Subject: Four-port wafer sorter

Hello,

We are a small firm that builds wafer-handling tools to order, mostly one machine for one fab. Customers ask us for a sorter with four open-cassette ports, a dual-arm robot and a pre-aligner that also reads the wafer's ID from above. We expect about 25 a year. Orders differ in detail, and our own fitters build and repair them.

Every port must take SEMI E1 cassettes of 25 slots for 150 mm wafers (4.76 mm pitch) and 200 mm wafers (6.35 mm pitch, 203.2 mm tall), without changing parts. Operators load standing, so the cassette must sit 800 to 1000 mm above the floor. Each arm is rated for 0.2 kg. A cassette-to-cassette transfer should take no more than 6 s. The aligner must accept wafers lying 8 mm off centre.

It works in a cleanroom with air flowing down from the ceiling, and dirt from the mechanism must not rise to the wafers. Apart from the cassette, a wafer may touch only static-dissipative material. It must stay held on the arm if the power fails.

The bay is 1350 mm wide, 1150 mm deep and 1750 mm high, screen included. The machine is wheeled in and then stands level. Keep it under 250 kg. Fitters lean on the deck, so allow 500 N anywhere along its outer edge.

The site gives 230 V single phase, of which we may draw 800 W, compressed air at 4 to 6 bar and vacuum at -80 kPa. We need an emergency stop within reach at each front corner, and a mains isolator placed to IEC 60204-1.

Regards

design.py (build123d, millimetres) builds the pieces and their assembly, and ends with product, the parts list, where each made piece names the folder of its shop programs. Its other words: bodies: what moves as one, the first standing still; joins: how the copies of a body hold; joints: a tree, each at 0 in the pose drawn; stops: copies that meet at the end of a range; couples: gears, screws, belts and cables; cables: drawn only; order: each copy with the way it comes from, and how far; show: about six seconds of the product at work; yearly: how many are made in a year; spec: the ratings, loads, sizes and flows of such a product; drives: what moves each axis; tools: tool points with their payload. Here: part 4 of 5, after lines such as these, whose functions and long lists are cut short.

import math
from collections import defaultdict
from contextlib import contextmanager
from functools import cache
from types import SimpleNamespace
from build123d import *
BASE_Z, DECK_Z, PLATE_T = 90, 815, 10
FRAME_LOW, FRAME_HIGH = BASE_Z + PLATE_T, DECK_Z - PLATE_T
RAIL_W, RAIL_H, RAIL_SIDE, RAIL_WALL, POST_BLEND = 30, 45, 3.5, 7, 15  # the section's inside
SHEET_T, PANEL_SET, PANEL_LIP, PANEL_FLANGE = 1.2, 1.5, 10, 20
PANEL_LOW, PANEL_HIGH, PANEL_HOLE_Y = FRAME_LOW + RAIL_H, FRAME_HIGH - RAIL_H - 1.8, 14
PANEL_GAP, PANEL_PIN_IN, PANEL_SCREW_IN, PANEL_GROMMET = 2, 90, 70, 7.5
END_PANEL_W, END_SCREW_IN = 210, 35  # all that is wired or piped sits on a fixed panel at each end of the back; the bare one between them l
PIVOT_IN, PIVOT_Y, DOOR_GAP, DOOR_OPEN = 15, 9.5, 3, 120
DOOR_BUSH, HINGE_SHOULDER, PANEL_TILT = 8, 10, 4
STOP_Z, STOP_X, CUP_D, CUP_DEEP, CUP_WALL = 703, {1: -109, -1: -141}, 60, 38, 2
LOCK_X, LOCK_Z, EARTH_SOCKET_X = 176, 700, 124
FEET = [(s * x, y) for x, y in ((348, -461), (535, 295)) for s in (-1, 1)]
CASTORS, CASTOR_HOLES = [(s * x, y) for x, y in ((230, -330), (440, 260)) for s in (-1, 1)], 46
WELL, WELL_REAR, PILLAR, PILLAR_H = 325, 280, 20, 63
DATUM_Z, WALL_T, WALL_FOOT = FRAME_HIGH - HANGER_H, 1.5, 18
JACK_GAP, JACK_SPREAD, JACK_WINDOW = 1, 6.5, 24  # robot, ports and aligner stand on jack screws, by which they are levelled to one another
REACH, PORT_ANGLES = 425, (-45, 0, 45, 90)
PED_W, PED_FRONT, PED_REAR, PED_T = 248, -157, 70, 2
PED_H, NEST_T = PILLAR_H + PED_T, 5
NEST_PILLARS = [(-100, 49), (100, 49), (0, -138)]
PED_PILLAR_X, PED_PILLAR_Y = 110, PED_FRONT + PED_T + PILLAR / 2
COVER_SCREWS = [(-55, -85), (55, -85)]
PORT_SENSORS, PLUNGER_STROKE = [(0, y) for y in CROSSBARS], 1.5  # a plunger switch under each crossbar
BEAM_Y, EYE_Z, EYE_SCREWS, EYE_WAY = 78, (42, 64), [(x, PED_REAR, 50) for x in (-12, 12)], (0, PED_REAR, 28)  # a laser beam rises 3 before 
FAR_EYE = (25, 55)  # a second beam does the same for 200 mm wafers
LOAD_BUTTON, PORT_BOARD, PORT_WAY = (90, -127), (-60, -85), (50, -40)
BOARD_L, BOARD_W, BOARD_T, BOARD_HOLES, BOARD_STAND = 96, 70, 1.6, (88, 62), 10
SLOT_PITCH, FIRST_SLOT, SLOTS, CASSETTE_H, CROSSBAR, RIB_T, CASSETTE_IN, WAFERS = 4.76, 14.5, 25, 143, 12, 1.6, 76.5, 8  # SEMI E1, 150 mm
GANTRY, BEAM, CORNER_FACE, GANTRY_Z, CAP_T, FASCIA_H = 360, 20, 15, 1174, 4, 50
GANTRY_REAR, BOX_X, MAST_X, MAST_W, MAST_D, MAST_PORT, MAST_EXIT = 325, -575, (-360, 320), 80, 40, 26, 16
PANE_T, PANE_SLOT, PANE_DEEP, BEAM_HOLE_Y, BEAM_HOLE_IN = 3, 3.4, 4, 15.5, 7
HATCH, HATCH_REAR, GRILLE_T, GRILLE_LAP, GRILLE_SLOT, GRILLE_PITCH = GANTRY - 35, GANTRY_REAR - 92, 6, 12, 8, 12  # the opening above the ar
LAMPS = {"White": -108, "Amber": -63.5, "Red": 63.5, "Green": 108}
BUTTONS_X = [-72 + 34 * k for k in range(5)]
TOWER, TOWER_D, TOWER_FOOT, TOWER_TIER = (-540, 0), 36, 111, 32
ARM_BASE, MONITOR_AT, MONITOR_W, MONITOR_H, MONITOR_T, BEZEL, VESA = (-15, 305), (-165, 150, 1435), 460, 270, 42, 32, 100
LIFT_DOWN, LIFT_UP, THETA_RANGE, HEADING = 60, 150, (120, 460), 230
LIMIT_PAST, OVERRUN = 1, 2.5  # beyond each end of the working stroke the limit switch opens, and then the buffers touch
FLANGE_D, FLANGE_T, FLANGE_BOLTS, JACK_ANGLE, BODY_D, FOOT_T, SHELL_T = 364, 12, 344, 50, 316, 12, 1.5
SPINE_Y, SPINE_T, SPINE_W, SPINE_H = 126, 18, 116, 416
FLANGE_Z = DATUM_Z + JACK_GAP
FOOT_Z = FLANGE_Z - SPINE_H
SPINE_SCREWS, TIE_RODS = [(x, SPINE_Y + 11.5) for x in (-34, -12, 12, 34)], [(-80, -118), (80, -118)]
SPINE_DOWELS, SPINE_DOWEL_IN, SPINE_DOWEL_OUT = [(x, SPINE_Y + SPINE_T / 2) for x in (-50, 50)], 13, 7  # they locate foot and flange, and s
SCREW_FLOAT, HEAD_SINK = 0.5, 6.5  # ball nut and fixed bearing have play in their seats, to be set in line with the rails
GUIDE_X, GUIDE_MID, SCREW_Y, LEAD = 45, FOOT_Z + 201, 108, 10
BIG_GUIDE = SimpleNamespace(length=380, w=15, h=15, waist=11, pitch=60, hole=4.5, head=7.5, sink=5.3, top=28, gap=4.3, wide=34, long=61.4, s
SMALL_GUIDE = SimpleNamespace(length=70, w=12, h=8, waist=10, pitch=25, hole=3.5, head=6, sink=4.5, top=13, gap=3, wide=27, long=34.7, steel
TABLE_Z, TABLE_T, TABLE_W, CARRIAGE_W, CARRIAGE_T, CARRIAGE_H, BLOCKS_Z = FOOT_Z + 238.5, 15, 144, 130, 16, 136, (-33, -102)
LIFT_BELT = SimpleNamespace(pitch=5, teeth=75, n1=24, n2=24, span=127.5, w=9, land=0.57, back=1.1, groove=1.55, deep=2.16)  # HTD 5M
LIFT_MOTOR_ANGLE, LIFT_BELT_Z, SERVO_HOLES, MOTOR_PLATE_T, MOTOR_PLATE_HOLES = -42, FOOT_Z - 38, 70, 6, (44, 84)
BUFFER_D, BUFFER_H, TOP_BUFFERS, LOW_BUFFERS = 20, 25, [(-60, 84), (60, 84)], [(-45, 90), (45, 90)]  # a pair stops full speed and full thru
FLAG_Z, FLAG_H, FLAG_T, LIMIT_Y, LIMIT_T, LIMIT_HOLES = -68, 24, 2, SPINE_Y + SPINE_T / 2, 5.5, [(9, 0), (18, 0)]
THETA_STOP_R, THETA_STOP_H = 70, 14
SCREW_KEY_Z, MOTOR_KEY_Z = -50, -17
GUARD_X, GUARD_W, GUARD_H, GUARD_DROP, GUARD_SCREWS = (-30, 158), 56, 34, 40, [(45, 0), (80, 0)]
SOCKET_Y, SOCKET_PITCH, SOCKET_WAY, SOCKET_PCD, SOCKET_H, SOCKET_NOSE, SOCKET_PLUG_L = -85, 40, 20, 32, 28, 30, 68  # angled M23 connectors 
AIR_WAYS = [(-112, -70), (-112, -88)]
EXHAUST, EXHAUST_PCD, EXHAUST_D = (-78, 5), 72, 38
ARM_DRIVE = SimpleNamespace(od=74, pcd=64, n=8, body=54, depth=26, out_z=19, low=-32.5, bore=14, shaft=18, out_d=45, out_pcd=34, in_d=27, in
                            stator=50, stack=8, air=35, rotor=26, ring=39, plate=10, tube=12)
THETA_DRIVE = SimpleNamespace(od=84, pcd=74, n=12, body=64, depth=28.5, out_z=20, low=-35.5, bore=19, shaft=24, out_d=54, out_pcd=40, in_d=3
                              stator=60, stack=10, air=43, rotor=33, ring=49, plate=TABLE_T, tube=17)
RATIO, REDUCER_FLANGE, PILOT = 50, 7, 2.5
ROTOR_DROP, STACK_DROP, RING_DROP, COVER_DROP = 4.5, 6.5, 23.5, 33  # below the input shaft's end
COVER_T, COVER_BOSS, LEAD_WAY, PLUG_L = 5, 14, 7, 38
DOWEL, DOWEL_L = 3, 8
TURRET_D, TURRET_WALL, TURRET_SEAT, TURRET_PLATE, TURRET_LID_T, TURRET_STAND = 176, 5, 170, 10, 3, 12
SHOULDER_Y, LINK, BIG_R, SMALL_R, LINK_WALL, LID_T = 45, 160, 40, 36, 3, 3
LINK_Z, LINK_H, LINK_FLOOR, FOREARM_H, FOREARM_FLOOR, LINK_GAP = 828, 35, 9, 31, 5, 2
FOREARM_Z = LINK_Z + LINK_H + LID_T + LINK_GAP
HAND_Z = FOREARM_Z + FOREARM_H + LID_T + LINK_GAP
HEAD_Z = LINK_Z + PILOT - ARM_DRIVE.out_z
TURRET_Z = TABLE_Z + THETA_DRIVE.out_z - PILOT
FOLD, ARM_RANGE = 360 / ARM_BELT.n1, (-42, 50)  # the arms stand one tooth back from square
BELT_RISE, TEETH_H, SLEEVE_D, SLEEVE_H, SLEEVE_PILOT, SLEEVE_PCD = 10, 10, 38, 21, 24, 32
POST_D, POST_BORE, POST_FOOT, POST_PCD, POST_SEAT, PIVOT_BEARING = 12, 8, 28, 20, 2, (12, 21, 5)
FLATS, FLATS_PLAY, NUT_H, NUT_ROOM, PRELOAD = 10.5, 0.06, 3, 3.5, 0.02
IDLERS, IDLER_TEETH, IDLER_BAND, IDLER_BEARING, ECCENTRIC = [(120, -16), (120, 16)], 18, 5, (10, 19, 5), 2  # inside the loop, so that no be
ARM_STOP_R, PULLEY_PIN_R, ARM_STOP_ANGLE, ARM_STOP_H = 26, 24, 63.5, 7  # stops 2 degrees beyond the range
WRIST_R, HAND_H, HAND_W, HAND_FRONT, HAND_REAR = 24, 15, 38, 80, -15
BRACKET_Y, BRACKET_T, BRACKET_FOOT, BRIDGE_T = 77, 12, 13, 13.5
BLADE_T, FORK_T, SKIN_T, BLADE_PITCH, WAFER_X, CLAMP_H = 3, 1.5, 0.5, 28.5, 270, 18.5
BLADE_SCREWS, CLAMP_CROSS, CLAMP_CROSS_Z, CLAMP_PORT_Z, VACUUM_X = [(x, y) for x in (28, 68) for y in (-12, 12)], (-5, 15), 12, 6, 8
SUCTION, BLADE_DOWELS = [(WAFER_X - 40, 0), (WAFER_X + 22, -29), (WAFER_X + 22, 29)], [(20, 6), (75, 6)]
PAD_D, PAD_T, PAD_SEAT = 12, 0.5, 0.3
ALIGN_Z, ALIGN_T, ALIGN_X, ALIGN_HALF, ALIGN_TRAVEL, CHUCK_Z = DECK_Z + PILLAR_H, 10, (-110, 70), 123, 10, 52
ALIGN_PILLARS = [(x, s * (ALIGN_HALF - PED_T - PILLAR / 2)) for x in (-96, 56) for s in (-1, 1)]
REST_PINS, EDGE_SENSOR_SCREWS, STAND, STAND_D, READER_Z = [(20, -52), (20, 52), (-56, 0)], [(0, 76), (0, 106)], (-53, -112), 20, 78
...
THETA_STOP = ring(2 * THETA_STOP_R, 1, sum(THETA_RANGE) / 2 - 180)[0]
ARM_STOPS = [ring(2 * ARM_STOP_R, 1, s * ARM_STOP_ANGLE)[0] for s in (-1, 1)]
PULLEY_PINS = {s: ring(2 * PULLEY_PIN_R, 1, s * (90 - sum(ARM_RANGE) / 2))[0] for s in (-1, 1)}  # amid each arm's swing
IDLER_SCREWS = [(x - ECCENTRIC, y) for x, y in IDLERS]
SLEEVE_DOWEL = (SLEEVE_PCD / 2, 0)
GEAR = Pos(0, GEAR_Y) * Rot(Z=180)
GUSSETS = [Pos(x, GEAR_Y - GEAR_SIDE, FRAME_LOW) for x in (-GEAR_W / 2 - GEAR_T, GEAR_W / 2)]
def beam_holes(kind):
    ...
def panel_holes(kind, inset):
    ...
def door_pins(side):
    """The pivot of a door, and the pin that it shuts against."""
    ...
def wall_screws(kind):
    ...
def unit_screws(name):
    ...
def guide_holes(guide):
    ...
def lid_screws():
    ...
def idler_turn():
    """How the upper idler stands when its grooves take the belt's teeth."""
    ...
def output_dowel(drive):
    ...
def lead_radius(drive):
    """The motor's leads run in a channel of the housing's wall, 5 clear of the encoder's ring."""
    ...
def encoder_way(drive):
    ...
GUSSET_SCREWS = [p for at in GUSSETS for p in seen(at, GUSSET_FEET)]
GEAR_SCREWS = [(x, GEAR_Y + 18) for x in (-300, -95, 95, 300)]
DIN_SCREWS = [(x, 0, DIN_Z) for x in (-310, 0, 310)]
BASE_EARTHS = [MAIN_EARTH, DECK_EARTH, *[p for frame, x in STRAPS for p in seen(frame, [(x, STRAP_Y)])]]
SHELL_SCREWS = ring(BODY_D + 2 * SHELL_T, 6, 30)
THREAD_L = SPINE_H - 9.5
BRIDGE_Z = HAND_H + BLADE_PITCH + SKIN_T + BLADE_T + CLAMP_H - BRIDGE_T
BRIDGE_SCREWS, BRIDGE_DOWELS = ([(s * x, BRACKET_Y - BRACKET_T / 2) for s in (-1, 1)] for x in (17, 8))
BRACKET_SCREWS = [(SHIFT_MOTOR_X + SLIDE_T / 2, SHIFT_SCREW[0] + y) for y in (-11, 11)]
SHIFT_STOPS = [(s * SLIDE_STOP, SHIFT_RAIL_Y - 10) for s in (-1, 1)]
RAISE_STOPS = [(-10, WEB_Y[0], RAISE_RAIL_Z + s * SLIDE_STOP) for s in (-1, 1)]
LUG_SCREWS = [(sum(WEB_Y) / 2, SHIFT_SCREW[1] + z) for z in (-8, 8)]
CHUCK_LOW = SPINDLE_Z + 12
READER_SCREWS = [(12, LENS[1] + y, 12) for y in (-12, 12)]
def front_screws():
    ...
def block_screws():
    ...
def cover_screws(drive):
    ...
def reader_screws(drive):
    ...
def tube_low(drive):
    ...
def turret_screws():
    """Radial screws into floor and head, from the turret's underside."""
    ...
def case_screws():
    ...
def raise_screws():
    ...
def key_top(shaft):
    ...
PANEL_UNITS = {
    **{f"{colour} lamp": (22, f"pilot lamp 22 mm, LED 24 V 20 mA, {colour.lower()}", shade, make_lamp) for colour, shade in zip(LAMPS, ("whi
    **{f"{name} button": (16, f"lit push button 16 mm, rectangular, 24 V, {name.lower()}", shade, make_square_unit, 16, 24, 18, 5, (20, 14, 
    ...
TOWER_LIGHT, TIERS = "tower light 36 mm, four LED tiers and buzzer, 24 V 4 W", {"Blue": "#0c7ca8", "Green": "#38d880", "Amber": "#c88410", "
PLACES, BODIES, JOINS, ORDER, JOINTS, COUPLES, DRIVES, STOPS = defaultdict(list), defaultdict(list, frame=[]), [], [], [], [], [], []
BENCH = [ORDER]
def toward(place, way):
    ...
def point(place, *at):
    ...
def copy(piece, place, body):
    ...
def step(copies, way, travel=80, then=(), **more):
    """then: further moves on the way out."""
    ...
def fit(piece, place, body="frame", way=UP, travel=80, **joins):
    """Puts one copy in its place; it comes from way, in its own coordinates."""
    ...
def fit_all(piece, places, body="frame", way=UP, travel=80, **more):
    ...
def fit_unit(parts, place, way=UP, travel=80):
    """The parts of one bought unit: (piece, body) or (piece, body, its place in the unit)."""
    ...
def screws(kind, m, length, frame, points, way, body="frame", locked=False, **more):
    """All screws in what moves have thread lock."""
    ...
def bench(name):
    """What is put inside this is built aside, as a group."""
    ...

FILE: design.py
def dowels(frame, points, way, body, host, deep=DOWEL_L / 2, pieces=("Dowel", "Diamond pin")):
    """Pressed deep into the holes that go in at points along way. The last is a diamond pin, which clocks the next piece about the first, or about a spigot at the origin."""
    *first, last = points
    x, y, _ = Vector(last) - Vector(*first)
    turned = Pos(*last) * Rot(Z=math.degrees(math.atan2(y, x))) * aim((0, 0, 0), way)
    for piece, place in [*[(pieces[0], aim(p, way)) for p in first], (pieces[1], turned)]:
        fit(piece, frame * place * Pos(0, 0, -deep), body, travel=25, press=host)


def joint(name, kind, on, moves, place, axis=UP, **more):
    JOINTS.append({"name": name, "type": kind, "on": on, "moves": moves, "at": point(place, 0, 0, 0), "axis": toward(place, axis), **more})


def panel_units(units, t, body="frame"):
    """Lamps and buttons, each (piece, place), with ring nuts behind a panel t thick."""
    names = [fit(piece, place, body, travel=60) for piece, place in units]
    for d in (16, 22):
        fit_all(f"Ring nut M{d}", [place * Pos(0, 0, -t) for piece, place in units if PANEL_UNITS[piece][0] == d], body, DOWN, 45)
    return names


def io_board(place):
    fit_all("Board standoff", [place * Pos(*p) for p in square(*BOARD_HOLES)], travel=25)
    fit("I/O board", place * Pos(0, 0, BOARD_STAND))
    screws("Button", 3, 6, place, level(square(*BOARD_HOLES), BOARD_STAND + BOARD_T), DOWN)


def earth_tag(place, body="frame"):
    fit("Toothed washer", place, body, travel=20)
    fit("Earth tag", place * Pos(0, 0, 0.6), body, travel=20)


def earth_screw(place):
    earth_tag(place)
    screws("Button", 5, 10, place, [(0, 0, 1.6)], DOWN)


def earth_stud(sheet, face, x, body="frame"):
    """Welded inside a panel, where it leaves no mark on the face."""
    place = face * aim((x, SHEET_T, STUD_Z), SOUTH)
    fit("Earth stud", place, body, travel=20, weld=sheet)
    earth_tag(place * Pos(0, 0, 1), body)
    fit("Earth nut", place * Pos(0, 0, 2.6), body, travel=20)


def bearing(kind, place, inner, outer, way, shaft=None, bore=None):
    rings = fit_unit([(f"{kind} bearing inner ring", inner), (f"{kind} bearing outer ring", outer)], place, way, 70)
    JOINS.extend([ring_, other, "press"] for ring_, other in zip(rings, (shaft, bore)) if other)
    return rings


HERE, FACING = Pos(), Rot(X=90)  # FACING turns a panel unit's front toward -y
VALVE_BOARD, PANEL_BOARD = (Pos(x, 0, z) * GEAR * FACING for x, z in GEAR_BOARDS)


def door_side(frame):
    """1 on the side of the left door, -1 on that of the right one, else 0."""
    return sum(side for side, (_, at) in DOORS.items() if at is frame)


def base():
    plate = Pos(0, 0, BASE_Z)
    fit("Base plate", plate)
    fit_all("Corner post", [Pos(0, 0, FRAME_LOW) * frame for frame in CORNER_POSTS])
    fit_all("Rear post", [Pos(*p, FRAME_LOW) for p in REAR_POSTS])
    screws("Countersunk", 8, 25, plate, level(POST_SCREWS, 0), UP)
    for kind, (frame, _) in SIDES:
        rail_ = fit(f"{kind} rail", frame * Pos(0, 0, FRAME_LOW), way=SOUTH)
        side = door_side(frame)
        pins = fit_all("Panel pin", [frame * Pos(*p, PANEL_LOW - RAIL_WALL) for p in (door_pins(side)[1:] if side else panel_holes(kind, PANEL_PIN_IN))], travel=25)
        JOINS.extend([pin, rail_, "press"] for pin in pins)
        if side:
            STOPS.append({"joint": f"{DOORS[side][0]} door", "at": 0, "between": [f"{DOORS[side][0].title()} door-1", pins[0]]})
    screws("Countersunk", 6, 20, plate, level(PLATE_SCREWS, 0), UP)
    for at in CASTORS:
        fit_unit([("Castor fork", "frame"), ("Castor wheel", "frame")], Pos(*at, BASE_Z) * Rot(Z=90), DOWN)
    screws("Button", 6, 12, plate, level([p for at in CASTORS for p in square(CASTOR_HOLES, about=at)], -3), UP)
    for k, at in enumerate(FEET, 1):
        with bench(f"foot {k}"):
            fit("Levelling foot", Pos(*at))
            fit("Foot nut", Pos(*at, BASE_Z - 8))
        step([f"@foot {k}"], DOWN)
    fit_all("Foot nut", [Pos(*at, FRAME_LOW) for at in FEET])


def electrics():
    with bench("electrical plate"):
        plate = fit("Electrical plate", GEAR * Pos(0, 0, FRAME_LOW))
        for s in (-1, 1):
            fit("Plate grommet", GEAR * Pos(s * GEAR_WAY_X, 0, GEAR_WAY_Z) * FACING, travel=20, press=plate)
        for gusset, outside, s in zip(GUSSETS, (0, GEAR_T), (-1, 1)):
            fit("Plate gusset", gusset, way=(s, 0, 0))
            screws("Button", 4, 10, gusset, [(outside, *p) for p in GUSSET_TIES], (-s, 0, 0))
            fit_all("Nut M4", [gusset * aim((outside - 2 * s * GEAR_T, *p), (s, 0, 0)) for p in GUSSET_TIES], travel=25)
        din = fit("Mounting rail", GEAR * Pos(0, 0, DIN_Z), way=SOUTH)
        screws("Button", 4, 8, GEAR * Pos(0, -1), DIN_SCREWS, NORTH)
        fit_all("Nut M4", [GEAR * aim((x, GEAR_T, z), SOUTH) for x, _, z in DIN_SCREWS], travel=25)
        for board in (VALVE_BOARD, PANEL_BOARD):
            io_board(board)
            fit_all("Nut M3", [board * aim(p, UP) for p in level(square(*BOARD_HOLES), -GEAR_T)], travel=25)
    step(["@electrical plate"], UP, 720)
    screws("Button", 5, 10, HERE, level(GEAR_SCREWS + GUSSET_SCREWS, FRAME_LOW + GEAR_T), DOWN, locked=True, travel=80, then=[(0, 200, 0)])
    for at in BASE_EARTHS:
        earth_screw(Pos(*at, FRAME_LOW))
    for name, (x, *_) in DIN_UNITS.items():
        fit(name.rstrip(" 12"), Pos(x, 0, DIN_Z) * GEAR, way=SOUTH, snap=din)
    for name, (x, y, *_) in FLOOR_UNITS.items():
        fit(name, Pos(x, y, FRAME_LOW), travel=720)
    screws("Button", 5, 10, HERE, level([p for name in FLOOR_UNITS for p in unit_screws(name)], FRAME_LOW + 2), DOWN, locked=True)
    for at in SWITCHES:
        fit("Door switch", at, way=NORTH)
        screws("Button", 5, 10, at, level(SWITCH_SCREWS, 2), DOWN, locked=True, travel=100)


def panel_sheet(kind, face, stud_x, tips):
    """A panel with its earth stud, and grommets that take the tips of the deck's screws and stay 0.6 clear of the upper rail."""
    sheet = fit(f"{kind} panel", face * Pos(0, 0, PANEL_LOW))
    earth_stud(sheet, face, stud_x)
    for x, y in tips:
        fit("Panel grommet", face * Pos(x, y - PANEL_SET, PANEL_HIGH), travel=20, press=sheet)


def deck_screws(face, tips):
    screws("Countersunk", 5, 65, face, [(x, y - PANEL_SET, DECK_Z) for x, y in tips], DOWN)


def fixed_side(kind, face, stud_x, name):
    with bench(name):
        panel_sheet(kind, face, stud_x, tips := panel_holes(kind, PANEL_SCREW_IN))
    step([f"@{name}"], UP, 12, [toward(face, (0, -120, 12))], turn={"at": point(face, 0, 2 * SHEET_T, PANEL_LOW), "axis": toward(face, EAST), "angle": PANEL_TILT})
    deck_screws(face, tips)


def fixed_end(kind, face):
    on_face = lambda x, z: face * Pos(x, 0, z) * FACING
    with bench(name := f"{kind.lower()} end"):
        panel_sheet(kind, face, 0, tips := panel_holes("End", END_SCREW_IN))
        if kind == "Mains":
            fit("Fan", on_face(0, FAN_Z) * Pos(0, 0, -SHEET_T), way=DOWN)
            screws("Button", 4, 10, on_face(0, FAN_Z), level(square(FAN_HOLES), 0), DOWN)
            panel_units([("Isolator", on_face(0, ISOLATOR_Z)), ("Mains gland", on_face(0, GLAND_Z))], SHEET_T)
        else:
            panel_units([("Bulkhead union", on_face(*at)) for at in BULKHEADS], SHEET_T)
    step([f"@{name}"], toward(face, SOUTH), 120)
    deck_screws(face, tips)
    by_the_middle = [toward(face, move) for move in ((0, 12, 0), (-0.6 * END_PANELS[kind], 0, 0), (0, -120, 0))]
    screws("Button", 5, 10, face, [(x, y - PANEL_SET, PANEL_LOW + SHEET_T) for x, y in tips], DOWN, locked=True, then=by_the_middle)


def hung_door(side, face, stud_x):
    """It turns on two bushes and two shoulder screws, and comes off without the deck."""
    hand, frame = DOORS[side]
    leaf, lock, pivot_ = f"{hand} door", f"{hand} lock", door_pins(side)[0]
    cup, barrel = face * Pos(STOP_X[side], SHEET_T, STOP_Z) * FACING, face * Pos(-side * LOCK_X, 0, LOCK_Z) * FACING * Rot(Z=90 + 90 * side)
    actuator = face * Pos(-side * SWITCH_X, SHEET_T, FRAME_LOW + sum(SWITCH_Z) / 2) * Rot(X=-90)
    with bench(leaf):
        sheet = fit(leaf.capitalize(), face * Pos(0, 0, PANEL_LOW + 1), leaf)
        fit("Stop cup", cup, leaf, DOWN, weld=sheet)  # TIG, from behind
        for x in ACTUATOR_STUDS:
            fit("Actuator stud", actuator * Pos(x, 0), leaf, travel=20, weld=sheet)
        earth_stud(sheet, face, stud_x, leaf)
        fit("Door actuator", actuator, leaf, travel=30)
        fit_all("Actuator nut, thread lock", [actuator * Pos(x, 0, 4) for x in ACTUATOR_STUDS], leaf, travel=25)
        for z, way in ((PANEL_LOW + 1, DOWN), (PANEL_HIGH, UP)):
            fit("Door bush", frame * aim((*pivot_, z), way), leaf, DOWN, 20, press=sheet)
        panel_units([("Stop button", cup * Pos(0, 0, -CUP_DEEP))], CUP_WALL, leaf)
        if side < 0:
            panel_units([("Earth socket", face * Pos(EARTH_SOCKET_X, 0, LOCK_Z) * FACING)], SHEET_T, leaf)
        parts = [fit("Lock barrel", barrel, leaf)]
        fit("Ring nut M16", barrel * Pos(0, 0, -SHEET_T), leaf, DOWN)
    step([f"@{leaf}"], toward(face, SOUTH), 120)
    for z, way, travel in ((PANEL_LOW, DOWN, 30), (FRAME_HIGH - RAIL_H, UP, 250)):
        fit("Hinge screw, thread lock", frame * aim((*pivot_, z), way), travel=travel)
    parts += fit_all("Lock plug", [barrel], lock, DOWN, 50, turn={"at": point(barrel, 0, 0, 0), "axis": toward(barrel, (0, 0, side)), "angle": 90})
    joint(leaf, "hinge", "frame", leaf, frame * Pos(*pivot_, PANEL_LOW), (0, 0, side), range=[0, DOOR_OPEN], after={lock: 90})
    joint(lock, "hinge", leaf, lock, barrel, (0, 0, side), range=[0, 90], holds_by=parts)  # by its tumblers, once the key is out
    STOPS.append({"joint": leaf, "at": DOOR_OPEN, "between": [sheet, f"Corner post-{2 if side > 0 else 3}"]})


def panels():
    sides = [(kind, frame * Pos(0, PANEL_SET), door_side(frame), stud_x) for (kind, (frame, _)), stud_x in zip(SIDES, STUD_X)]
    for _, face, side, stud_x in sides:
        if side:
            hung_door(side, face, stud_x)
    for kind, x in END_PANELS.items():
        fixed_end(kind, BACK * Pos(x, PANEL_SET))
    for k, (kind, face, side, stud_x) in enumerate(sides, 1):
        if not side:
            fixed_side(kind, face, stud_x, f"panel {k}")


def pedestal(port):
    pillars = [port * Pos(*p) for p in NEST_PILLARS] + [port * Pos(s * PED_PILLAR_X, PED_PILLAR_Y) * Rot(Z=90 - 90 * s) for s in (-1, 1)]
    fit_all("Pillar", pillars)
    screws("Countersunk", 5, 20, HERE, [point(place, 0, 0, -PLATE_T) for place in pillars], UP)
    io_board(port * Pos(*PORT_BOARD))
    fit("Pedestal front", port, way=SOUTH)
    screws("Button", 3, 8, port, front_screws(), NORTH)
    name = f"pedestal {PORTS.index(port) + 1}"
    with bench(name):
        cover = fit("Pedestal cover", port)
        panel_units([("Load button", port * Pos(*LOAD_BUTTON, PED_H))], PED_T)
        fit("Pedestal grommet", port * aim(EYE_WAY, SOUTH), travel=20, press=cover)
        fit("Protrusion sensor", port, way=NORTH)
        screws("Button", 3, 8, port * Pos(0, -PED_T), EYE_SCREWS, NORTH)
        fit("Locating plate", port * Pos(0, 0, PED_H))
        screws("Button", 4, 6, port, level(COVER_SCREWS, PILLAR_H), UP)
        for p, out in zip(PORT_SENSORS, (0, PLUNGER_STROKE)):  # the cassette holds the first one down
            fit_unit([("Port sensor", "frame", Pos(0, 0, -0.3)), ("Port sensor plunger", "frame", Pos(0, 0, out))], port * Pos(*p, PED_H + NEST_T), travel=45)
        fit("Far protrusion sensor", port * Pos(*FAR_EYE, PED_H + NEST_T - 0.3), travel=45)
        fit_all("Sensor nut", [port * Pos(*p, PILLAR_H - 4) for p in PORT_SENSORS + [FAR_EYE]], way=DOWN, travel=35)
        screws("Set", 4, 8, port, level(jacks(NEST_PILLARS), PILLAR_H - JACK_GAP + 8), DOWN)
    step([f"@{name}"], UP)
    screws("Countersunk", 5, 16, port, level(NEST_PILLARS, PED_H + NEST_T), DOWN)


def deck():
    under = Pos(0, 0, FRAME_HIGH)
    plate = fit("Deck", under)
    for at in [ALIGN_WAY, *[seen(port, [PORT_WAY])[0] for port in PORTS]]:
        fit("Deck grommet", Pos(*at, DECK_Z), travel=20, press=plate)
    for at in MASTS:
        fit("Deck grommet", under * aim((*at, 0), UP), travel=20, press=plate)
    earth_screw(under * aim((*DECK_EARTH, 0), UP))
    fit_all("Gantry corner", [Pos(0, 0, DECK_Z) * frame for frame in GANTRY_CORNERS])
    fit_all("Gantry post", [Pos(*p, DECK_Z) * Rot(Z=turn) for p, turn in zip(GANTRY_POSTS, (-90, 180, 0))])
    screws("Countersunk", 4, 20, under, level(GANTRY_SCREWS, 0), UP)
    for mast, (x, y) in zip(fit_all("Mast", [Pos(*p, DECK_Z) for p in MASTS]), MASTS):
        fit("Mast grommet", Pos(x, y - MAST_D / 2, DECK_Z + MAST_H - MAST_EXIT) * FACING, travel=20, press=mast)
    screws("Countersunk", 8, 25, under, level(MAST_SCREWS, 0), UP)
    with bench("well"):
        datum = fit("Datum plate", Pos(0, 0, DATUM_Z - PLATE_T))
        dowels(HERE, level(FLANGE_DOWELS, DATUM_Z), DOWN, "frame", datum, PLATE_T, ("Flange dowel", "Flange diamond pin"))
        fit_all("Hanger", [Pos(0, 0, DATUM_Z) * frame for frame in HANGERS])
        screws("Countersunk", 5, 20, HERE, level(HANGER_SCREWS, DATUM_Z - PLATE_T), UP)
        for kind, (frame, _) in WELL_SIDES:
            fit(f"{kind} well wall", frame * Pos(0, 0, DATUM_Z))
            screws("Button", 4, 8, frame, level(wall_screws(kind), DATUM_Z + WALL_T), DOWN)
    step(["@well"], DOWN, 200)
    screws("Countersunk", 5, 20, HERE, level(HANGER_SCREWS, DECK_Z), DOWN)
    for port in PORTS:
        pedestal(port)
    pillars = [Pos(-REACH + x, y, DECK_Z) * Rot(Z=180 * (x < 0)) for x, y in ALIGN_PILLARS]
    fit_all("Pillar", pillars)
    screws("Countersunk", 5, 20, HERE, [point(place, 0, 0, -PLATE_T) for place in pillars], UP)
    for turn in (0, 180):
        case = Pos(sum(ALIGN_X) / 2 - REACH, 0, DECK_Z) * Rot(Z=turn)
        fit("Aligner case", case)
        screws("Button", 3, 8, case, case_screws(), NORTH)
    for kind, (frame, _) in SIDES:
        rail_ = fit(f"{kind} rail", frame * under * Rot(Y=180))
        if side := door_side(frame):
            fit("Panel pin", frame * aim((*door_pins(side)[1], FRAME_HIGH - RAIL_H + RAIL_WALL), UP), travel=25, press=rail_)
    screws("Countersunk", 6, 20, HERE, level(PLATE_SCREWS, DECK_Z), DOWN)


def drive_sockets(drive):
    return {name: aim((*at, drive.low - COVER_DROP - COVER_T), UP) for name, at in (("Motor", (lead_radius(drive), 0)), ("Reader", encoder_way(drive)))}

def strain_wave_drive(kind, drive, place, name, on, moves, axis, turn):
    """Reducer, frameless motor and encoder, on a plate that is there already; turn: of its output. Gives the motor's two parts."""
    rotor_body, low = f"{name} rotor", place * Pos(0, 0, drive.low)
    case, output, shaft = fit_unit([(f"{kind} reducer housing", on), (f"{kind} reducer output", moves, Rot(Z=turn)), (f"{kind} reducer input", rotor_body)], place)
    dowels(place * Rot(Z=turn), level(output_dowel(drive), drive.out_z), DOWN, moves, output)
    housing = fit(f"{kind} motor housing", place, on, DOWN)
    screws("Cap", 3, drive.plate + 15, place, level(ring(drive.pcd, drive.n), REDUCER_FLANGE), DOWN, on)
    hub = fit(f"{kind} rotor hub", low, rotor_body, DOWN)
    stator, _, rotor = fit_unit([(f"{kind} stator", on), (f"{kind} windings", on), (f"{kind} rotor", rotor_body, Pos(0, 0, STACK_DROP - ROTOR_DROP))], low * Pos(0, 0, -STACK_DROP), DOWN)
    JOINS.extend([[stator, housing, "glue"], [rotor, hub, "glue"]])
    fit(f"{kind} encoder ring", low * Pos(0, 0, -RING_DROP), rotor_body, DOWN)
    screws("Cap", 3, 30, low, level(ring(drive.in_pcd, 6), -RING_DROP - 3), UP, rotor_body)
    cover = low * Pos(0, 0, -COVER_DROP)
    with bench(f"{name} cover"):
        fit(f"{kind} motor cover", cover, on)
        for use, at in drive_sockets(drive).items():
            fit(f"{use} socket", place * at, on, travel=20)
        fit(f"{kind} encoder reader", cover * Pos(0, 0, 2), on)
        screws("Cap", 3, 10, cover, level(reader_screws(drive), -COVER_T), UP, on)
    step([f"@{name} cover"], DOWN)
    screws("Cap", 3, 10, cover, level(cover_screws(drive), -COVER_T), UP, on)
    for use, at in drive_sockets(drive).items():
        fit(f"{use} plug", place * at, on, travel=25)
    joint(rotor_body, "hinge", on, rotor_body, place, axis)
    COUPLES.append({"follows": rotor_body, "drive": name, "ratio": -RATIO, "between": [shaft, output], "unit": True})
    return [stator, rotor]


def set_screws(length, place, shaft, z, body):
    tips = (shaft / 2, (FLATS - FLATS_PLAY) / 2 if shaft == POST_D else shaft / 2)
    for k, tip in enumerate(tips):
        at, way = radial_pair(tip + length, z)[k]
        screws("Set", 4, length, place, [at], way, body)


def tube_screws(drive, place, body):
    set_screws(5, place, drive.tube, tube_low(drive) + 4.5, body)


def pivot(place, post_piece, sleeve_piece, sleeve_place, link, nxt):
    """A post in a link's floor, and on it the sleeve of the next link. The outer rings are pressed into the sleeve; the inner ones slide on to the post."""
    fit(post_piece, place, link)
    floor, length = (LINK_FLOOR, 12) if post_piece == "Elbow post" else (FOREARM_FLOOR, 10)
    screws("Countersunk", 3, length, place, level(ring(POST_PCD, 3, 60), -floor), UP, link)
    with bench(f"{nxt} sleeve"):
        sleeve_ = fit(sleeve_piece, sleeve_place, nxt)
        bearing("Pivot", sleeve_place, link, nxt, DOWN, bore=sleeve_)
        fit("Pivot spacer", sleeve_place * Pos(0, 0, PIVOT_BEARING[2]), link)
        bearing("Pivot", sleeve_place * Pos(0, 0, SLEEVE_H + 2 - PIVOT_BEARING[2]), link, nxt, UP, bore=sleeve_)
        dowels(sleeve_place, [(*SLEEVE_DOWEL, SLEEVE_H)], DOWN, nxt, sleeve_)
    step([f"@{nxt} sleeve"], UP)
    return sleeve_


def close_link(place, floor, height, tops, body):
    """Belt, idlers, collar and lid. The belts are set when the whole arm is built: stretched, it leaves both lids' screws and all four idlers open from above."""
    belt = copy("Arm belt", place * Pos(0, 0, floor + BELT_RISE + 0.5), body)
    BENCH[-1].append({"put": [belt], "in_place": "wound"})  # an endless belt, looped over its pulleys
    for k, (x, y) in enumerate(IDLERS, 1):
        idler = place * Pos(x, y, floor)
        with bench(f"{body} idler {k}"):
            pulley = fit("Idler pulley", idler * Pos(0, 0, BELT_RISE) * Rot(Z=math.copysign(1, y) * idler_turn()), body)
            races = [fit("Idler bearing", idler * Pos(0, 0, BELT_RISE + n * IDLER_BEARING[2]), body, DOWN, 30, press=pulley) for n in (1, 0)]
            pin = fit("Idler pin", idler, body, DOWN, 40)
            JOINS.extend([race, pin, "press"] for race in races)
        step([f"@{body} idler {k}"], UP)
    screws("Cap", 3, 25, place, level(IDLER_SCREWS, floor + BELT_RISE + 2 * IDLER_BEARING[2]), DOWN, body)
    for piece in tops:
        fit(piece, place * Pos(0, 0, height), body)
    screws("Countersunk", 3, 10, place, level(lid_screws(), height + LID_T), DOWN, body)
    return belt


ROBOT, THETA = Rot(Z=HEADING), Pos(0, 0, TABLE_Z) * Rot(Z=180)
ROBOT_SOCKETS = {use: Pos(*at, FOOT_Z - FOOT_T) * Rot(X=180) for use, at in ROBOT_WAYS.items()}
ROBOT_PLUGS = {use: at * aim((0, SOCKET_NOSE, SOCKET_H), SOUTH) for use, at in ROBOT_SOCKETS.items()}
WRIST_X = -2 * LINK * math.sin(math.radians(FOLD))
ARMS = {-1: "lower", 1: "upper"}
SHOULDER = {s: ROBOT * Pos(0, s * SHOULDER_Y, HEAD_Z) * Rot(Z=90 + 90 * s) for s in ARMS}
UPPER_ARM = {s: ROBOT * Pos(0, s * SHOULDER_Y, LINK_Z) * Rot(Z=s * (90 + FOLD)) for s in ARMS}
FOREARM = {s: ROBOT * Pos(WRIST_X, s * SHOULDER_Y, FOREARM_Z) * Rot(Z=s * (90 - FOLD)) for s in ARMS}
WRIST = {s: ROBOT * Pos(WRIST_X, s * SHOULDER_Y, HAND_Z) for s in ARMS}
BLADE = {s: ROBOT * Pos(WRIST_X, 0, HAND_Z + HAND_H + SKIN_T + BLADE_PITCH * (s > 0)) for s in ARMS}
UNION, COUPLING = ((-1.8, y, HEAD_Z + tube_low(ARM_DRIVE) - LINK_Z - 55) for y in (-5, 5))
CLAMP = {s: BLADE[s] * Pos(0, 0, BLADE_T) for s in ARMS}


def blade(s, body, way):
    with bench(f"{ARMS[s]} blade"):
        fork = fit("Blade", BLADE[s], body)
        fit("Blade skin", BLADE[s] * Pos(0, 0, -SKIN_T), body, DOWN, glue=fork)
        for at in SUCTION:  # only these touch the wafer; their glue conducts
            fit("Wafer pad", BLADE[s] * Pos(*at, FORK_T - PAD_SEAT), body, travel=20, glue=fork)
    step([f"@{ARMS[s]} blade"], way)


def vacuum_fitting(s, body):
    fit("Vacuum fitting", CLAMP[s] * aim((HAND_REAR, 0, CLAMP_PORT_Z), EAST), body, travel=20)
    fit("Blade O-ring", CLAMP[s] * Pos(VACUUM_X, 0, 0.6), body, DOWN, 20)


def hands():
    upper, lower, wrists = "upper hand", "lower hand", {}
    for s, piece in ((1, "Wrist bracket"), (-1, "Lower hand")):
        wrists[s] = fit(piece, WRIST[s], f"{ARMS[s]} hand")
        screws("Cap", 3, 10, WRIST[s], level(ring(SLEEVE_PCD, 4, 45), FOREARM_FLOOR), DOWN, f"{ARMS[s]} hand")
    dowels(BLADE[-1], level(BLADE_DOWELS, -SKIN_T), DOWN, lower, wrists[-1], DOWEL_L - BLADE_T)
    blade(-1, lower, UP)
    with bench("lower clamp"):
        fit("Blade clamp", CLAMP[-1], lower)
        vacuum_fitting(-1, lower)
        fit("Mapping sensor", CLAMP[-1], lower, NORTH)
        screws("Cap", 4, 45, CLAMP[-1], [(x, -HAND_W / 2, CLAMP_CROSS_Z) for x in CLAMP_CROSS], NORTH, lower)
    step(["@lower clamp"], UP)
    screws("Countersunk", 3, 30, CLAMP[-1], level(BLADE_SCREWS, CLAMP_H), DOWN, lower)
    with bench(upper):
        bridge = fit("Wrist bridge", CLAMP[1], upper)
        vacuum_fitting(1, upper)
        dowels(CLAMP[1], level(BLADE_DOWELS, 0), UP, upper, bridge, DOWEL_L - BLADE_T)
        blade(1, upper, DOWN)
        fit("Blade keeper", BLADE[1] * Pos(0, 0, -SKIN_T - 3), upper, DOWN)
        screws("Countersunk", 3, 25, CLAMP[1], level(BLADE_SCREWS, CLAMP_H), DOWN, upper)
    dowels(WRIST[1], level(BRIDGE_DOWELS, BRIDGE_Z), DOWN, upper, wrists[1])
    step([f"@{upper}"], UP)
    screws("Countersunk", 4, 20, WRIST[1], level(BRIDGE_SCREWS, BRIDGE_Z + BRIDGE_T), DOWN, upper)


def arm(s, motor):
    which, link, fore = ARMS[s], UPPER_ARM[s], FOREARM[s]
    first, second, hand = f"{which} link", f"{which} forearm", f"{which} hand"
    case = fit("Upper arm", link, first)
    screws("Cap", 3, 10, link, level(ring(ARM_DRIVE.out_pcd, ARM_DRIVE.n), LINK_FLOOR), DOWN, first)
    for at in ARM_STOPS:
        pin = fit("Arm stop pin", link * Pos(*at, LINK_FLOOR + ARM_STOP_H - 16), first, press=case)
        fit("Arm stop sleeve", link * Pos(*at, LINK_FLOOR), first, press=pin)
    teeth = ROBOT * Pos(0, s * SHOULDER_Y, LINK_Z + LINK_FLOOR + BELT_RISE)
    with bench(f"{which} shaft"):
        shaft = fit("Shoulder shaft", SHOULDER[s], "turret")
        _, outer = bearing("Pivot", link * Pos(0, 0, LINK_FLOOR - PIVOT_BEARING[2]), "turret", first, UP, shaft)
        fixed = fit("Shoulder pulley", teeth, "turret")
        set_screws(6, teeth, POST_D, -5, "turret")
        fit("Arm stop pin", teeth * aim((*PULLEY_PINS[s], 17.5 - BELT_RISE), UP), "turret", travel=25, press=fixed)
    step([f"@{which} shaft"], UP, 150)
    JOINS.append([outer, case, "glue"])
    tube_screws(ARM_DRIVE, SHOULDER[s], "turret")
    elbow = pivot(link * Pos(LINK, 0, LINK_FLOOR) * Rot(Z=180), "Elbow post", "Elbow sleeve", fore * Pos(LINK, 0, -SLEEVE_H), first, second)
    belt = close_link(link, LINK_FLOOR, LINK_H, ("Elbow collar", "Upper arm lid"), first)
    # The shoulder pulley stands still, so that the belt turns the elbow back by twice the link's angle
    COUPLES.append({"follows": f"{which} elbow", "drive": f"{which} shoulder", "ratio": -2, "between": [elbow, fixed], "belt": belt})
    with bench(second):
        fit("Forearm", fore, second)
        wrist = pivot(fore * Pos(0, 0, FOREARM_FLOOR), "Wrist post", "Wrist sleeve", WRIST[s] * Pos(0, 0, -SLEEVE_H), second, hand)
        fit("Pivot nut, thread lock", WRIST[s] * Pos(0, 0, 2 + NUT_H), second, travel=20)
    step([f"@{second}"], UP)
    screws("Cap", 3, 10, fore * Pos(LINK, 0), level(ring(SLEEVE_PCD, 4, 45), FOREARM_FLOOR), DOWN, second)
    teeth = link * Pos(LINK, 0, FOREARM_Z - LINK_Z + FOREARM_FLOOR + BELT_RISE)
    fixed = fit("Elbow pulley", teeth, first)
    fit("Pivot nut, thread lock", teeth * Pos(0, 0, TEETH_H - NUT_ROOM + NUT_H), first, travel=25)
    belt = close_link(fore, FOREARM_FLOOR, FOREARM_H, ("Wrist collar", "Forearm lid"), second)
    COUPLES.append({"follows": f"{which} wrist", "drive": f"{which} elbow", "ratio": -0.5, "between": [wrist, fixed], "belt": belt})
    swing = [a + FOLD for a in ARM_RANGE]
    joint(f"{which} shoulder", "hinge", "turret", first, link, (0, 0, -s), range=swing)
    joint(f"{which} elbow", "hinge", first, second, fore * Pos(LINK, 0), (0, 0, -s), range=[-2 * a for a in swing[::-1]])
    joint(f"{which} wrist", "hinge", second, hand, WRIST[s], (0, 0, -s), range=swing)
    DRIVES.append({"joint": f"{which} shoulder", "by": motor, "rated": 5.4, "peak": 5.4, "speed": 150})  # the controller's limit, so that no belt jumps a tooth


def turret():
    fit("Turret head", ROBOT * Pos(0, 0, HEAD_Z - TURRET_PLATE), "turret")
    motors = {s: strain_wave_drive("Arm", ARM_DRIVE, SHOULDER[s], f"{which} shoulder", "turret", f"{which} link", (0, 0, -s), s * FOLD - 90) for s, which in ARMS.items()}
    fit_all("Lid standoff", [ROBOT * Pos(*p, HEAD_Z) for p in TURRET_STANDS], "turret")
    fit("Turret lid", ROBOT * Pos(0, 0, HEAD_Z + TURRET_STAND), "turret")
    screws("Countersunk", 3, 8, ROBOT, level(TURRET_STANDS, HEAD_Z + TURRET_STAND + TURRET_LID_T), DOWN, "turret")
    for s in ARMS:
        arm(s, motors[s])
    hands()
    for s in ARMS:  # with the motors' plugs, these let the arms come off as one head
        fit("Tube union", UPPER_ARM[s] * Pos(*UNION), "turret", DOWN, 30)
    fit("Sensor coupling", UPPER_ARM[-1] * Pos(*COUPLING), "turret", DOWN, 50)


def radial_screws(points):
    for x, y, z in points:
        screws("Countersunk", 3, 8, ROBOT * Pos(0, 0, TURRET_Z), [(x, y, z)], (-x, -y, 0), "turret")


def robot():
    foot, table, screw = Pos(0, 0, FOOT_Z - FOOT_T), Pos(0, 0, TABLE_Z), Pos(0, SCREW_Y, FOOT_Z)
    keyway = 180 + 180 / LIFT_BELT.n1  # where the screw's key and its pulley's set screw point, from the belt's line
    with bench("carriage"):
        plate = fit("Carriage table", table, "carriage")
        pin = fit("Theta stop pin", table * Pos(*THETA_STOP, THETA_STOP_H - 24), "carriage", press=plate)
        fit("Stop sleeve", table * Pos(*THETA_STOP), "carriage", press=pin)
        motor = strain_wave_drive("Theta", THETA_DRIVE, THETA, "theta", "carriage", "turret", UP, HEADING - 180)
        tube = fit("Cable tube", THETA, "carriage", travel=130)
        tube_screws(THETA_DRIVE, THETA, "carriage")
        for z, way in ((TABLE_Z + tube_low(THETA_DRIVE), UP), (TURRET_Z + TURRET_PLATE, DOWN)):  # they grip the harness, and keep it off the tube's edges
            fit("Tube bush", aim((0, 0, z), way), "carriage", travel=20, press=tube)
        buffers = fit_all("Buffer", [table * Pos(*p) for p in TOP_BUFFERS], "carriage")
        nut, spindle = fit_unit([("Ball nut", "carriage", Pos(0, 0, TABLE_Z - FOOT_Z - 10)), ("Ball screw", "lift screw", Rot(Z=LIFT_MOTOR_ANGLE + keyway))], screw * Pos(0, 0, 10), travel=300)
        screws("Button", 5, 20, table, level(NUT_SCREWS, 10), DOWN, "carriage")
    spine = fit("Spine", Pos(0, SPINE_Y, FOOT_Z))
    for z, way in ((FOOT_Z, UP), (FLANGE_Z, DOWN)):
        dowels(HERE, level(SPINE_DOWELS, z), way, "frame", spine, SPINE_DOWEL_IN, ("Flange dowel", "Flange diamond pin"))
    for at in LIMITS:
        fit("Limit switch", at, travel=30)
        screws("Countersunk", 3, 10, at, level(LIMIT_HOLES, LIMIT_T), DOWN, locked=True)
    for s in (-1, 1):
        rail_ = Plane((s * GUIDE_X, SPINE_Y, GUIDE_MID), x_dir=UP, z_dir=SOUTH).location
        fit("Lift rail", rail_)
        screws("Cap", 4, 16, rail_, [(x, 0, BIG_GUIDE.h - BIG_GUIDE.sink) for x in guide_holes(BIG_GUIDE)], DOWN, locked=True)
        for z in BLOCKS_Z[::-1]:
            fit("Lift rail block", rail_ * Pos(TABLE_Z - TABLE_T + z - GUIDE_MID, 0), "carriage", EAST, 330)
    fit("Carriage plate", table * Pos(0, 0, -TABLE_T), "carriage", SOUTH)
    screws("Cap", 4, 20, table * Pos(0, 0, -TABLE_T), block_screws(), NORTH, "carriage")
    fit("Limit flag", table * Pos(0, 0, -TABLE_T), "carriage", WEST, 30)
    screws("Button", 3, 8, table * Pos(-FLAG_T, 0, -TABLE_T), FLAG_SCREWS, EAST, "carriage")
    step(["@carriage"], UP, 450)
    screws("Cap", 5, 25, table, level(TABLE_SCREWS, 0), DOWN, "carriage")
    servo, line = foot * LIFT_MOTOR, BELT_LINE * Pos(0, 0, LIFT_BELT_Z)
    with bench("foot"):
        fit("Robot foot", foot)
        fit("Fan", foot * Pos(*EXHAUST), way=DOWN)  # blows downward, faster than the sinking turret displaces the air
        screws("Button", 4, 20, foot, level(square(FAN_HOLES, about=EXHAUST), FOOT_T), DOWN, locked=True)
        fit("Motor plate", servo * Pos(0, 0, -MOTOR_PLATE_T), way=DOWN)
        screws("Cap", 5, 16, servo, level(square(*MOTOR_PLATE_HOLES), -MOTOR_PLATE_T), UP, locked=True)
        lift_motor = fit_unit([("Lift motor", "frame"), ("Lift motor shaft", "lift motor")], servo)
        screws("Cap", 4, 12, servo, level(ring(SERVO_HOLES, 4, 45), 8), DOWN, locked=True)
        fit_unit([("Support housing", "frame"), ("Support bearing inner ring", "lift screw")], screw)
        screws("Cap", 4, 20, screw, level(ring(44, 4, 45), 10), DOWN, locked=True)
        buffers += fit_all("Buffer", [Pos(*p, FOOT_Z) for p in LOW_BUFFERS])
        fit_all("Tie rod", [Pos(*p, FOOT_Z) for p in TIE_RODS])
        screws("Countersunk", 6, 25, foot, level(TIE_RODS, 0), UP, locked=True)
        for use, at in ROBOT_SOCKETS.items():
            fit(f"{use} socket", at)
            screws("Cap", 3, 16, at, level(SOCKET_SCREWS, -FOOT_T), UP, locked=True)
        fit_all("Vacuum fitting", [foot * aim((*at, z), way) for at in AIR_WAYS for z, way in ((0, UP), (FOOT_T, DOWN))], travel=20)
    step(["@foot"], DOWN, 450)
    screws("Cap", 6, 25, foot, level(SPINE_SCREWS, 0), UP, locked=True)
    fit("Screw lock nut, thread lock", screw * Pos(0, 0, -25), "lift screw", DOWN)
    fit("Motor key", servo * Pos(0, 0, MOTOR_KEY_Z), "lift motor", EAST, 25)
    fit("Screw key", line * Pos(0, 0, FOOT_Z + 10 + SCREW_KEY_Z - LIFT_BELT_Z) * Rot(Z=keyway), "lift screw", EAST, 25)
    pulleys = []
    for piece, place, bore, body in (("Motor pulley", line * Pos(LIFT_BELT.span, 0, 18) * Rot(X=180), 14, "lift motor"), ("Screw pulley", line * Pos(0, 0, -8) * Rot(Z=keyway), 10, "lift screw")):
        pulleys.append(fit(piece, place, body, UP if bore > 10 else DOWN))
        screws("Set", 4, 5, place, [(key_top(bore) + 5, 0, 3.5)], WEST, body)
    belt = copy("Lift belt", line * Pos(0, 0, 0.5), "frame")
    BENCH[-1].append({"put": [belt], "in_place": "wound"})  # an endless belt, looped over its pulleys
    fit_all("Guard standoff", [foot * BELT_LINE * aim(p, UP) for p in level(GUARD_SCREWS, 0)])
    fit("Belt guard", guard := foot * BELT_LINE * Pos(0, 0, -GUARD_DROP), way=DOWN)
    screws("Button", 3, 6, guard, level(GUARD_SCREWS, -WALL_T), UP)
    bearing("Screw", screw * Pos(0, 0, 10 + THREAD_L), "lift screw", "frame", UP, spindle)
    flange = fit("Robot flange", Pos(0, 0, FLANGE_Z))
    screws("Cap", 6, 20, HERE, level(SPINE_SCREWS, FLANGE_Z + FLANGE_T - HEAD_SINK), DOWN, locked=True)
    screws("Countersunk", 6, 25, HERE, level(TIE_RODS, FLANGE_Z + FLANGE_T), DOWN, locked=True)
    # The screw is now set parallel to the rails: with the carriage at the top the ball nut is tightened through the flange, then with it near the bottom the fixed bearing, and last the belt
    screws("Set", 10, 12, HERE, level(FLANGE_JACKS, DATUM_Z + 12), DOWN)
    floor = ROBOT * Pos(0, 0, TURRET_Z)
    with bench("turret floor"):
        plate = fit("Turret floor", floor, "turret")
        fit("Theta stop pin", floor * aim((THETA_STOP_R, 0, TURRET_PLATE), UP), "turret", press=plate)
    step(["@turret floor"], UP, 200)
    screws("Cap", 3, 10, floor, level(ring(THETA_DRIVE.out_pcd, THETA_DRIVE.n), LINK_FLOOR), DOWN, "turret")
    fit("Turret tube", floor, "turret", travel=200)
    radial_screws(turret_screws()[:4])
    with bench("arms"):
        turret()
    step(["@arms"], UP, 220)
    radial_screws(turret_screws()[4:])
    for half in (foot, foot * Rot(Z=180)):
        fit_all("Robot shell", [half], way=DOWN, travel=15, then=[toward(half, (0, 220, 0))])
    for x, y in SHELL_SCREWS:
        screws("Button", 4, 8, foot, [(x, y, FOOT_T / 2)], (-x, -y, 0))
    joint("lift", "slide", "frame", "carriage", table, range=[low := -LIFT_DOWN - OVERRUN, high := LIFT_UP + OVERRUN])
    joint("theta", "hinge", "carriage", "turret", table, range=[a - HEADING for a in THETA_RANGE])
    joint("lift screw", "hinge", "frame", "lift screw", screw)
    joint("lift motor", "hinge", "frame", "lift motor", servo)
    COUPLES.extend([{"follows": "lift screw", "drive": "lift", "ratio": -360 / LEAD, "between": [spindle, nut], "unit": True},
                    {"follows": "lift motor", "drive": "lift screw", "between": pulleys, "belt": belt}])
    STOPS.extend([{"joint": "lift", "at": high, "between": [buffers[0], flange]}, {"joint": "lift", "at": low, "between": ["Carriage plate-1", buffers[-1]]}])
    DRIVES.extend([{"joint": "lift", "by": lift_motor, "rated": 360, "peak": 1000, "speed": 500, "brake": True}, {"joint": "theta", "by": motor, "rated": 16, "peak": 34, "speed": 240}])


def slide_stops(name, on, place, support, carriage, stops):
    """Two pins end the travel of a miniature rail's block, along x of place."""
    for pin, at in zip(fit_all("Slide stop pin", stops, on, DOWN, 25), (-ALIGN_TRAVEL, ALIGN_TRAVEL)):
        JOINS.append([pin, support, "press"])
        STOPS.append({"joint": name, "at": at, "between": [carriage, pin]})
    joint(name, "slide", on, name, place, EAST, range=[-ALIGN_TRAVEL, ALIGN_TRAVEL])


def rail_screws(place, spots, body, **more):
    screws("Cap", 3, 8, place, [(x, 0, SMALL_GUIDE.h - SMALL_GUIDE.sink) for x in spots], DOWN, body, **more)


def lead_motor(name, on, place):
    """A lead screw stepper with its flange on a plate SLIDE_T thick. Gives its screw."""
    motor, spindle = fit_unit([("Slide motor", on), ("Lead screw", f"{name} screw")], place, DOWN, 130)
    screws("Cap", 3, 12, place, level(square(NEMA14), SLIDE_T), DOWN, on)
    joint(f"{name} screw", "hinge", on, f"{name} screw", place)
    DRIVES.append({"joint": name, "by": [motor, spindle], "rated": 60, "peak": 90, "speed": 30})
    return spindle


def lead_nut(name, spindle, place):
    nut = fit("Lead nut", place * Rot(X=180), name, DOWN, 70)
    screws("Cap", 3, 8, place, level(ring(NUT_HOLES, 2), 3), DOWN, name)
    COUPLES.append({"follows": f"{name} screw", "drive": name, "ratio": -180, "between": [spindle, nut], "unit": True})


def aligner():
    top, spindle = ALIGNER * Pos(0, 0, ALIGN_T), ALIGNER * Pos(0, 0, SPINDLE_Z)
    shift_rail, raise_rail = ALIGNER * Pos(0, SHIFT_RAIL_Y) * Rot(X=180), ALIGNER * Plane((0, WEB_Y[0], RAISE_RAIL_Z), x_dir=UP, z_dir=SOUTH).location
    with bench("slides"):
        slide = fit("Shift slide", ALIGNER, "shift")
        shift_block = fit("Aligner rail block", shift_rail, "shift", DOWN)
        screws("Cap", 3, 10, ALIGNER, level(square(SMALL_GUIDE.bx, SMALL_GUIDE.by, (0, SHIFT_RAIL_Y)), -SMALL_GUIDE.top - 7), UP, "shift")
        _, raise_block = fit_unit([("Aligner rail", "shift"), ("Aligner rail block", "raise")], raise_rail)
        rail_screws(raise_rail, [0], "shift", aside={raise_block: [0, 0, 21]})
        rail_screws(raise_rail, guide_holes(SMALL_GUIDE)[::2], "shift")
        slide_stops("raise", "shift", raise_rail, slide, raise_block, [ALIGNER * aim((x, y + 8, z), NORTH) for x, y, z in RAISE_STOPS])
        screw = lead_motor("raise", "shift", ALIGNER * Pos(RAISE_SCREW_X, 0, SLIDE_FOOT))
        fit("Spindle slide", ALIGNER, "raise")
        screws("Countersunk", 3, 8, ALIGNER, raise_screws(), NORTH, "raise")
        lead_nut("raise", screw, spindle * Pos(RAISE_SCREW_X, 0, SLIDE_T))
        spin = fit_unit([("Spin motor", "raise"), ("Spin shaft", "spin"), ("Rotary union", "raise")], spindle, DOWN, 140)
        screws("Cap", 3, 12, spindle, level(square(NEMA17), SLIDE_T), DOWN, "raise")
    plate = fit("Aligner top", ALIGNER)
    fit_all("Rest pin", [top * Pos(*p) for p in REST_PINS])
    fit("Edge sensor", top)
    screws("Countersunk", 3, 16, ALIGNER, level(REST_PINS + EDGE_SENSOR_SCREWS, 0), UP)
    screws("Set", 6, 20, top, [(*STAND, 11)], DOWN, locked=True)
    fit("Reader stand", top * Pos(*STAND))
    fit("Aligner rail", shift_rail)
    rail_screws(shift_rail, guide_holes(SMALL_GUIDE), "frame")
    step(["@slides"], EAST, 140)
    slide_stops("shift", "frame", shift_rail, plate, shift_block, [ALIGNER * Pos(*p, ALIGN_T - 2) * Rot(X=180) for p in SHIFT_STOPS])
    chuck = fit("Chuck", ALIGNER * Pos(0, 0, CHUCK_Z), "spin", travel=100)
    for piece in ("Wafer pad", "Chuck pad"):
        fit(piece, ALIGNER * Pos(0, 0, CHUCK_Z - PAD_T), "spin", travel=20, glue=chuck)
    screws("Set", 4, 4, ALIGNER, [(0, -8, CHUCK_LOW + 6)], NORTH, "spin")
    fit("Shift motor bracket", ALIGNER * Pos(SHIFT_MOTOR_X, 0), way=DOWN)
    screws("Countersunk", 3, 16, ALIGNER, level(BRACKET_SCREWS, ALIGN_T), DOWN)
    along = lambda x: ALIGNER * Plane((x, *SHIFT_SCREW), x_dir=NORTH, z_dir=EAST).location
    screw = lead_motor("shift", "frame", along(SHIFT_MOTOR_X))
    fit("Shift lug", ALIGNER * Pos(SLIDE_X[1], 0), "shift", EAST)
    screws("Cap", 3, 10, ALIGNER, [(SLIDE_X[1] + LUG_T, *p) for p in LUG_SCREWS], WEST, "shift")
    lead_nut("shift", screw, along(SLIDE_X[1] + LUG_T))
    screws("Set", 4, 10, ALIGNER, level(jacks(ALIGN_PILLARS), 10 - JACK_GAP), DOWN)
    fit("Reader collar", READER, travel=150)
    screws("Set", 6, 6, READER, [(0, -COLLAR_D / 2, -COLLAR_H / 2)], NORTH)
    fit("Reader arm", READER, travel=150)
    screws("Set", 4, 6, READER, [(0, -STAND_D / 2 - 6, 12)], NORTH)
    fit("ID reader", READER, way=WEST)
    screws("Cap", 4, 30, READER, READER_SCREWS, WEST)
    joint("spin", "hinge", "raise", "spin", spindle)
    DRIVES.append({"joint": "spin", "by": spin[:2], "rated": 0.18, "peak": 0.26, "speed": 360})

def gantry():
    middle = lambda frame, z: frame * Pos(0, BEAM / 2, z)
    for k, frame in enumerate(PORT_HEADERS):  # they close the posts' slots, and the headers stand on them
        for turn, post in ((180, f"Gantry corner-{k + 1}"), (0, f"Gantry corner-{k + 2}" if k < 3 else "Gantry post-3")):
            fit("Slot cover", middle(frame, DECK_Z) * Rot(Z=turn) * Pos(PORT_BEAM / 2, 0), way=WEST, travel=30, glue=post)
    for kind, frame in SILLS:
        fit(f"{kind} beam", frame * Pos(0, 0, DECK_Z + BEAM) * Rot(Y=180), way=DOWN, travel=380)
        screws("Countersunk", 3, 30, frame, level(beam_holes(kind), DECK_Z + BEAM), DOWN)
    for piece, frame in (("Front window", PANEL_HEADER), ("Side window", SIDE_HEADER), ("Rear screen", REAR_HEADER), ("Return window", RETURN_HEADER)):
        fit(piece, middle(frame, DECK_Z), travel=380)
    for k, (kind, frame) in enumerate(HEADERS):
        face = lambda x, y=0: middle(frame, FASCIA_Z) * Pos(x, y - PANE_T / 2) * FACING
        low = frame * Pos(0, 0, FASCIA_Z - FASCIA_H / 2 - BEAM)
        with bench(f"header {k + 1}"):
            fit({"Port": "Fascia", "Panel": "Control panel", "Side": "Side fascia"}[kind], middle(frame, FASCIA_Z))
            if kind == "Port":
                panel_units([(f"{colour} lamp", face(x)) for colour, x in LAMPS.items()], PANE_T)
            elif kind == "Panel":
                panel_units([("Power button", face(x)) for x in BUTTONS_X[:2]], PANE_T)
                fit("Legend plate", middle(frame, FASCIA_Z) * Pos(0, -PANE_T / 2 - 0.5), way=SOUTH)
                panel_units([(f"{name} button", face(x, -1)) for name, x in zip(("Start", "Halt", "Reset"), BUTTONS_X[2:])], PANE_T + 1)
            bar = fit(f"{kind} beam", low, way=DOWN)
            if kind == "Port":
                fit("Reflector", low * Pos(0, GANTRY - REACH), way=DOWN, travel=20, glue=bar)
            fit_all("Beam standoff", [low * Pos(*p, BEAM) for p in beam_holes(kind)], way=NORTH)
            screws("Countersunk", 3, 30, low, level(beam_holes(kind), 0), UP)
        step([f"@header {k + 1}"], UP, 120)
    for kind, frame in HEADERS:
        fit(f"{kind} beam", frame * Pos(0, 0, GANTRY_Z) * Rot(Y=180), way=DOWN)
    fit("Cross beam", Pos(0, MASTS[0][1], GANTRY_Z - MAST_W / 2))
    screws("Cap", 8, 100, HERE, level(MAST_SCREWS, GANTRY_Z), DOWN)
    fit("Rear window", back := MAST_HEADER * Pos(0, 0, DECK_Z), way=SOUTH)
    fit_all("Window washer", [back * aim(p, NORTH) for p in GUARD_PANE_SCREWS], travel=20)
    screws("Cap", 4, 10, back * Pos(0, -1), GUARD_PANE_SCREWS, NORTH)
    top, tower = Pos(0, 0, GANTRY_Z + CAP_T), Pos(*TOWER, GANTRY_Z + CAP_T)
    with bench("cap"):
        cap = fit("Gantry cap", Pos(0, 0, GANTRY_Z))
        fit("Monitor grommet", top * Pos(*MONITOR_WAY), travel=20, press=cap)
        fit("Cap grommet", aim((*TOWER, GANTRY_Z), UP), travel=20, press=cap)
        tiers = [(f"{colour} tier", "frame", Pos(0, 0, TOWER_FOOT + k * TOWER_TIER)) for k, colour in enumerate(TIERS)]
        fit_unit([("Tower foot", "frame"), *tiers, ("Tower top", "frame", Pos(0, 0, TOWER_FOOT + len(TIERS) * TOWER_TIER))], tower)
        screws("Cap", 3, 10, tower, level(ring(26, 3), -CAP_T), UP)
        for kind, frame in LINTELS:
            fit(f"{kind} beam", frame * Pos(0, 0, GANTRY_Z) * Rot(Y=180))
            screws("Countersunk", 3, 30, top * frame, level(beam_holes(kind), 0), DOWN)
            fit_all("Nut M3", [frame * Pos(*p, GANTRY_Z - BEAM - 2.4) for p in beam_holes(kind)], way=DOWN, travel=20)
    step(["@cap"], UP)
    screws("Countersunk", 4, 16, top, level(GANTRY_SCREWS, 0), DOWN)
    screws("Countersunk", 3, 30, top, level([p for kind, frame in HEADERS for p in seen(frame, beam_holes(kind))], 0), DOWN)
    fit("Gantry grille", top, travel=60)
    screws("Button", 4, 10, top, level(GRILLE_SCREWS, GRILLE_T), DOWN)
    fit("Monitor arm", top * Pos(*ARM_BASE))
    screws("Cap", 6, 25, top, level(ARM_SCREWS, 12), DOWN, travel=69, then=[(0, 60, 0)])
    fit_unit([("Monitor case", "frame"), ("Monitor screen", "frame")], Pos(*MONITOR_AT), SOUTH)
    screws("Cap", 4, 10, Pos(*MONITOR_AT), [(x, MONITOR_T + 3, z) for x, z in square(VESA)], SOUTH)


def cassettes():
    for k, (port, colour) in enumerate(zip(PORTS, ("Black", "Black", "Blue", "Blue")), 1):
        place = port * Pos(0, 0, PED_H + NEST_T)
        if k != 2:
            fit(f"{colour} cassette", place, travel=20, rests=f"Locating plate-{k}")
            continue
        with bench("lot"):
            full = fit(f"{colour} cassette", place, rests=f"Locating plate-{k}")
            wafers = fit_all("Wafer", [place * Pos(0, 0, FIRST_SLOT + (n - 0.5) * SLOT_PITCH + RIB_T / 2) for n in range(WAFERS)], way=NORTH, travel=160)
            JOINS.extend([wafer, full, "rests"] for wafer in wafers)
        step(["@lot"], UP, 20)


base()
electrics()
with bench("deck"):
    deck()
step(["@deck"], UP, 250)
screws("Countersunk", 8, 25, HERE, level(POST_SCREWS, DECK_Z), DOWN)
with bench("aligner"):
    aligner()
step(["@aligner"], UP, 550)
screws("Countersunk", 5, 20, ALIGNER, level(ALIGN_PILLARS, ALIGN_T), DOWN)
with bench("robot"):
    robot()
step(["@robot"], UP, 1000)
screws("Countersunk", 6, 25, HERE, level(FLANGE_SCREWS, FLANGE_Z + FLANGE_T), DOWN, locked=True)
for use, at in ROBOT_PLUGS.items():  # from the front, over the lower rail
    fit(f"{use} plug", at, travel=600)
panels()
gantry()
cassettes()
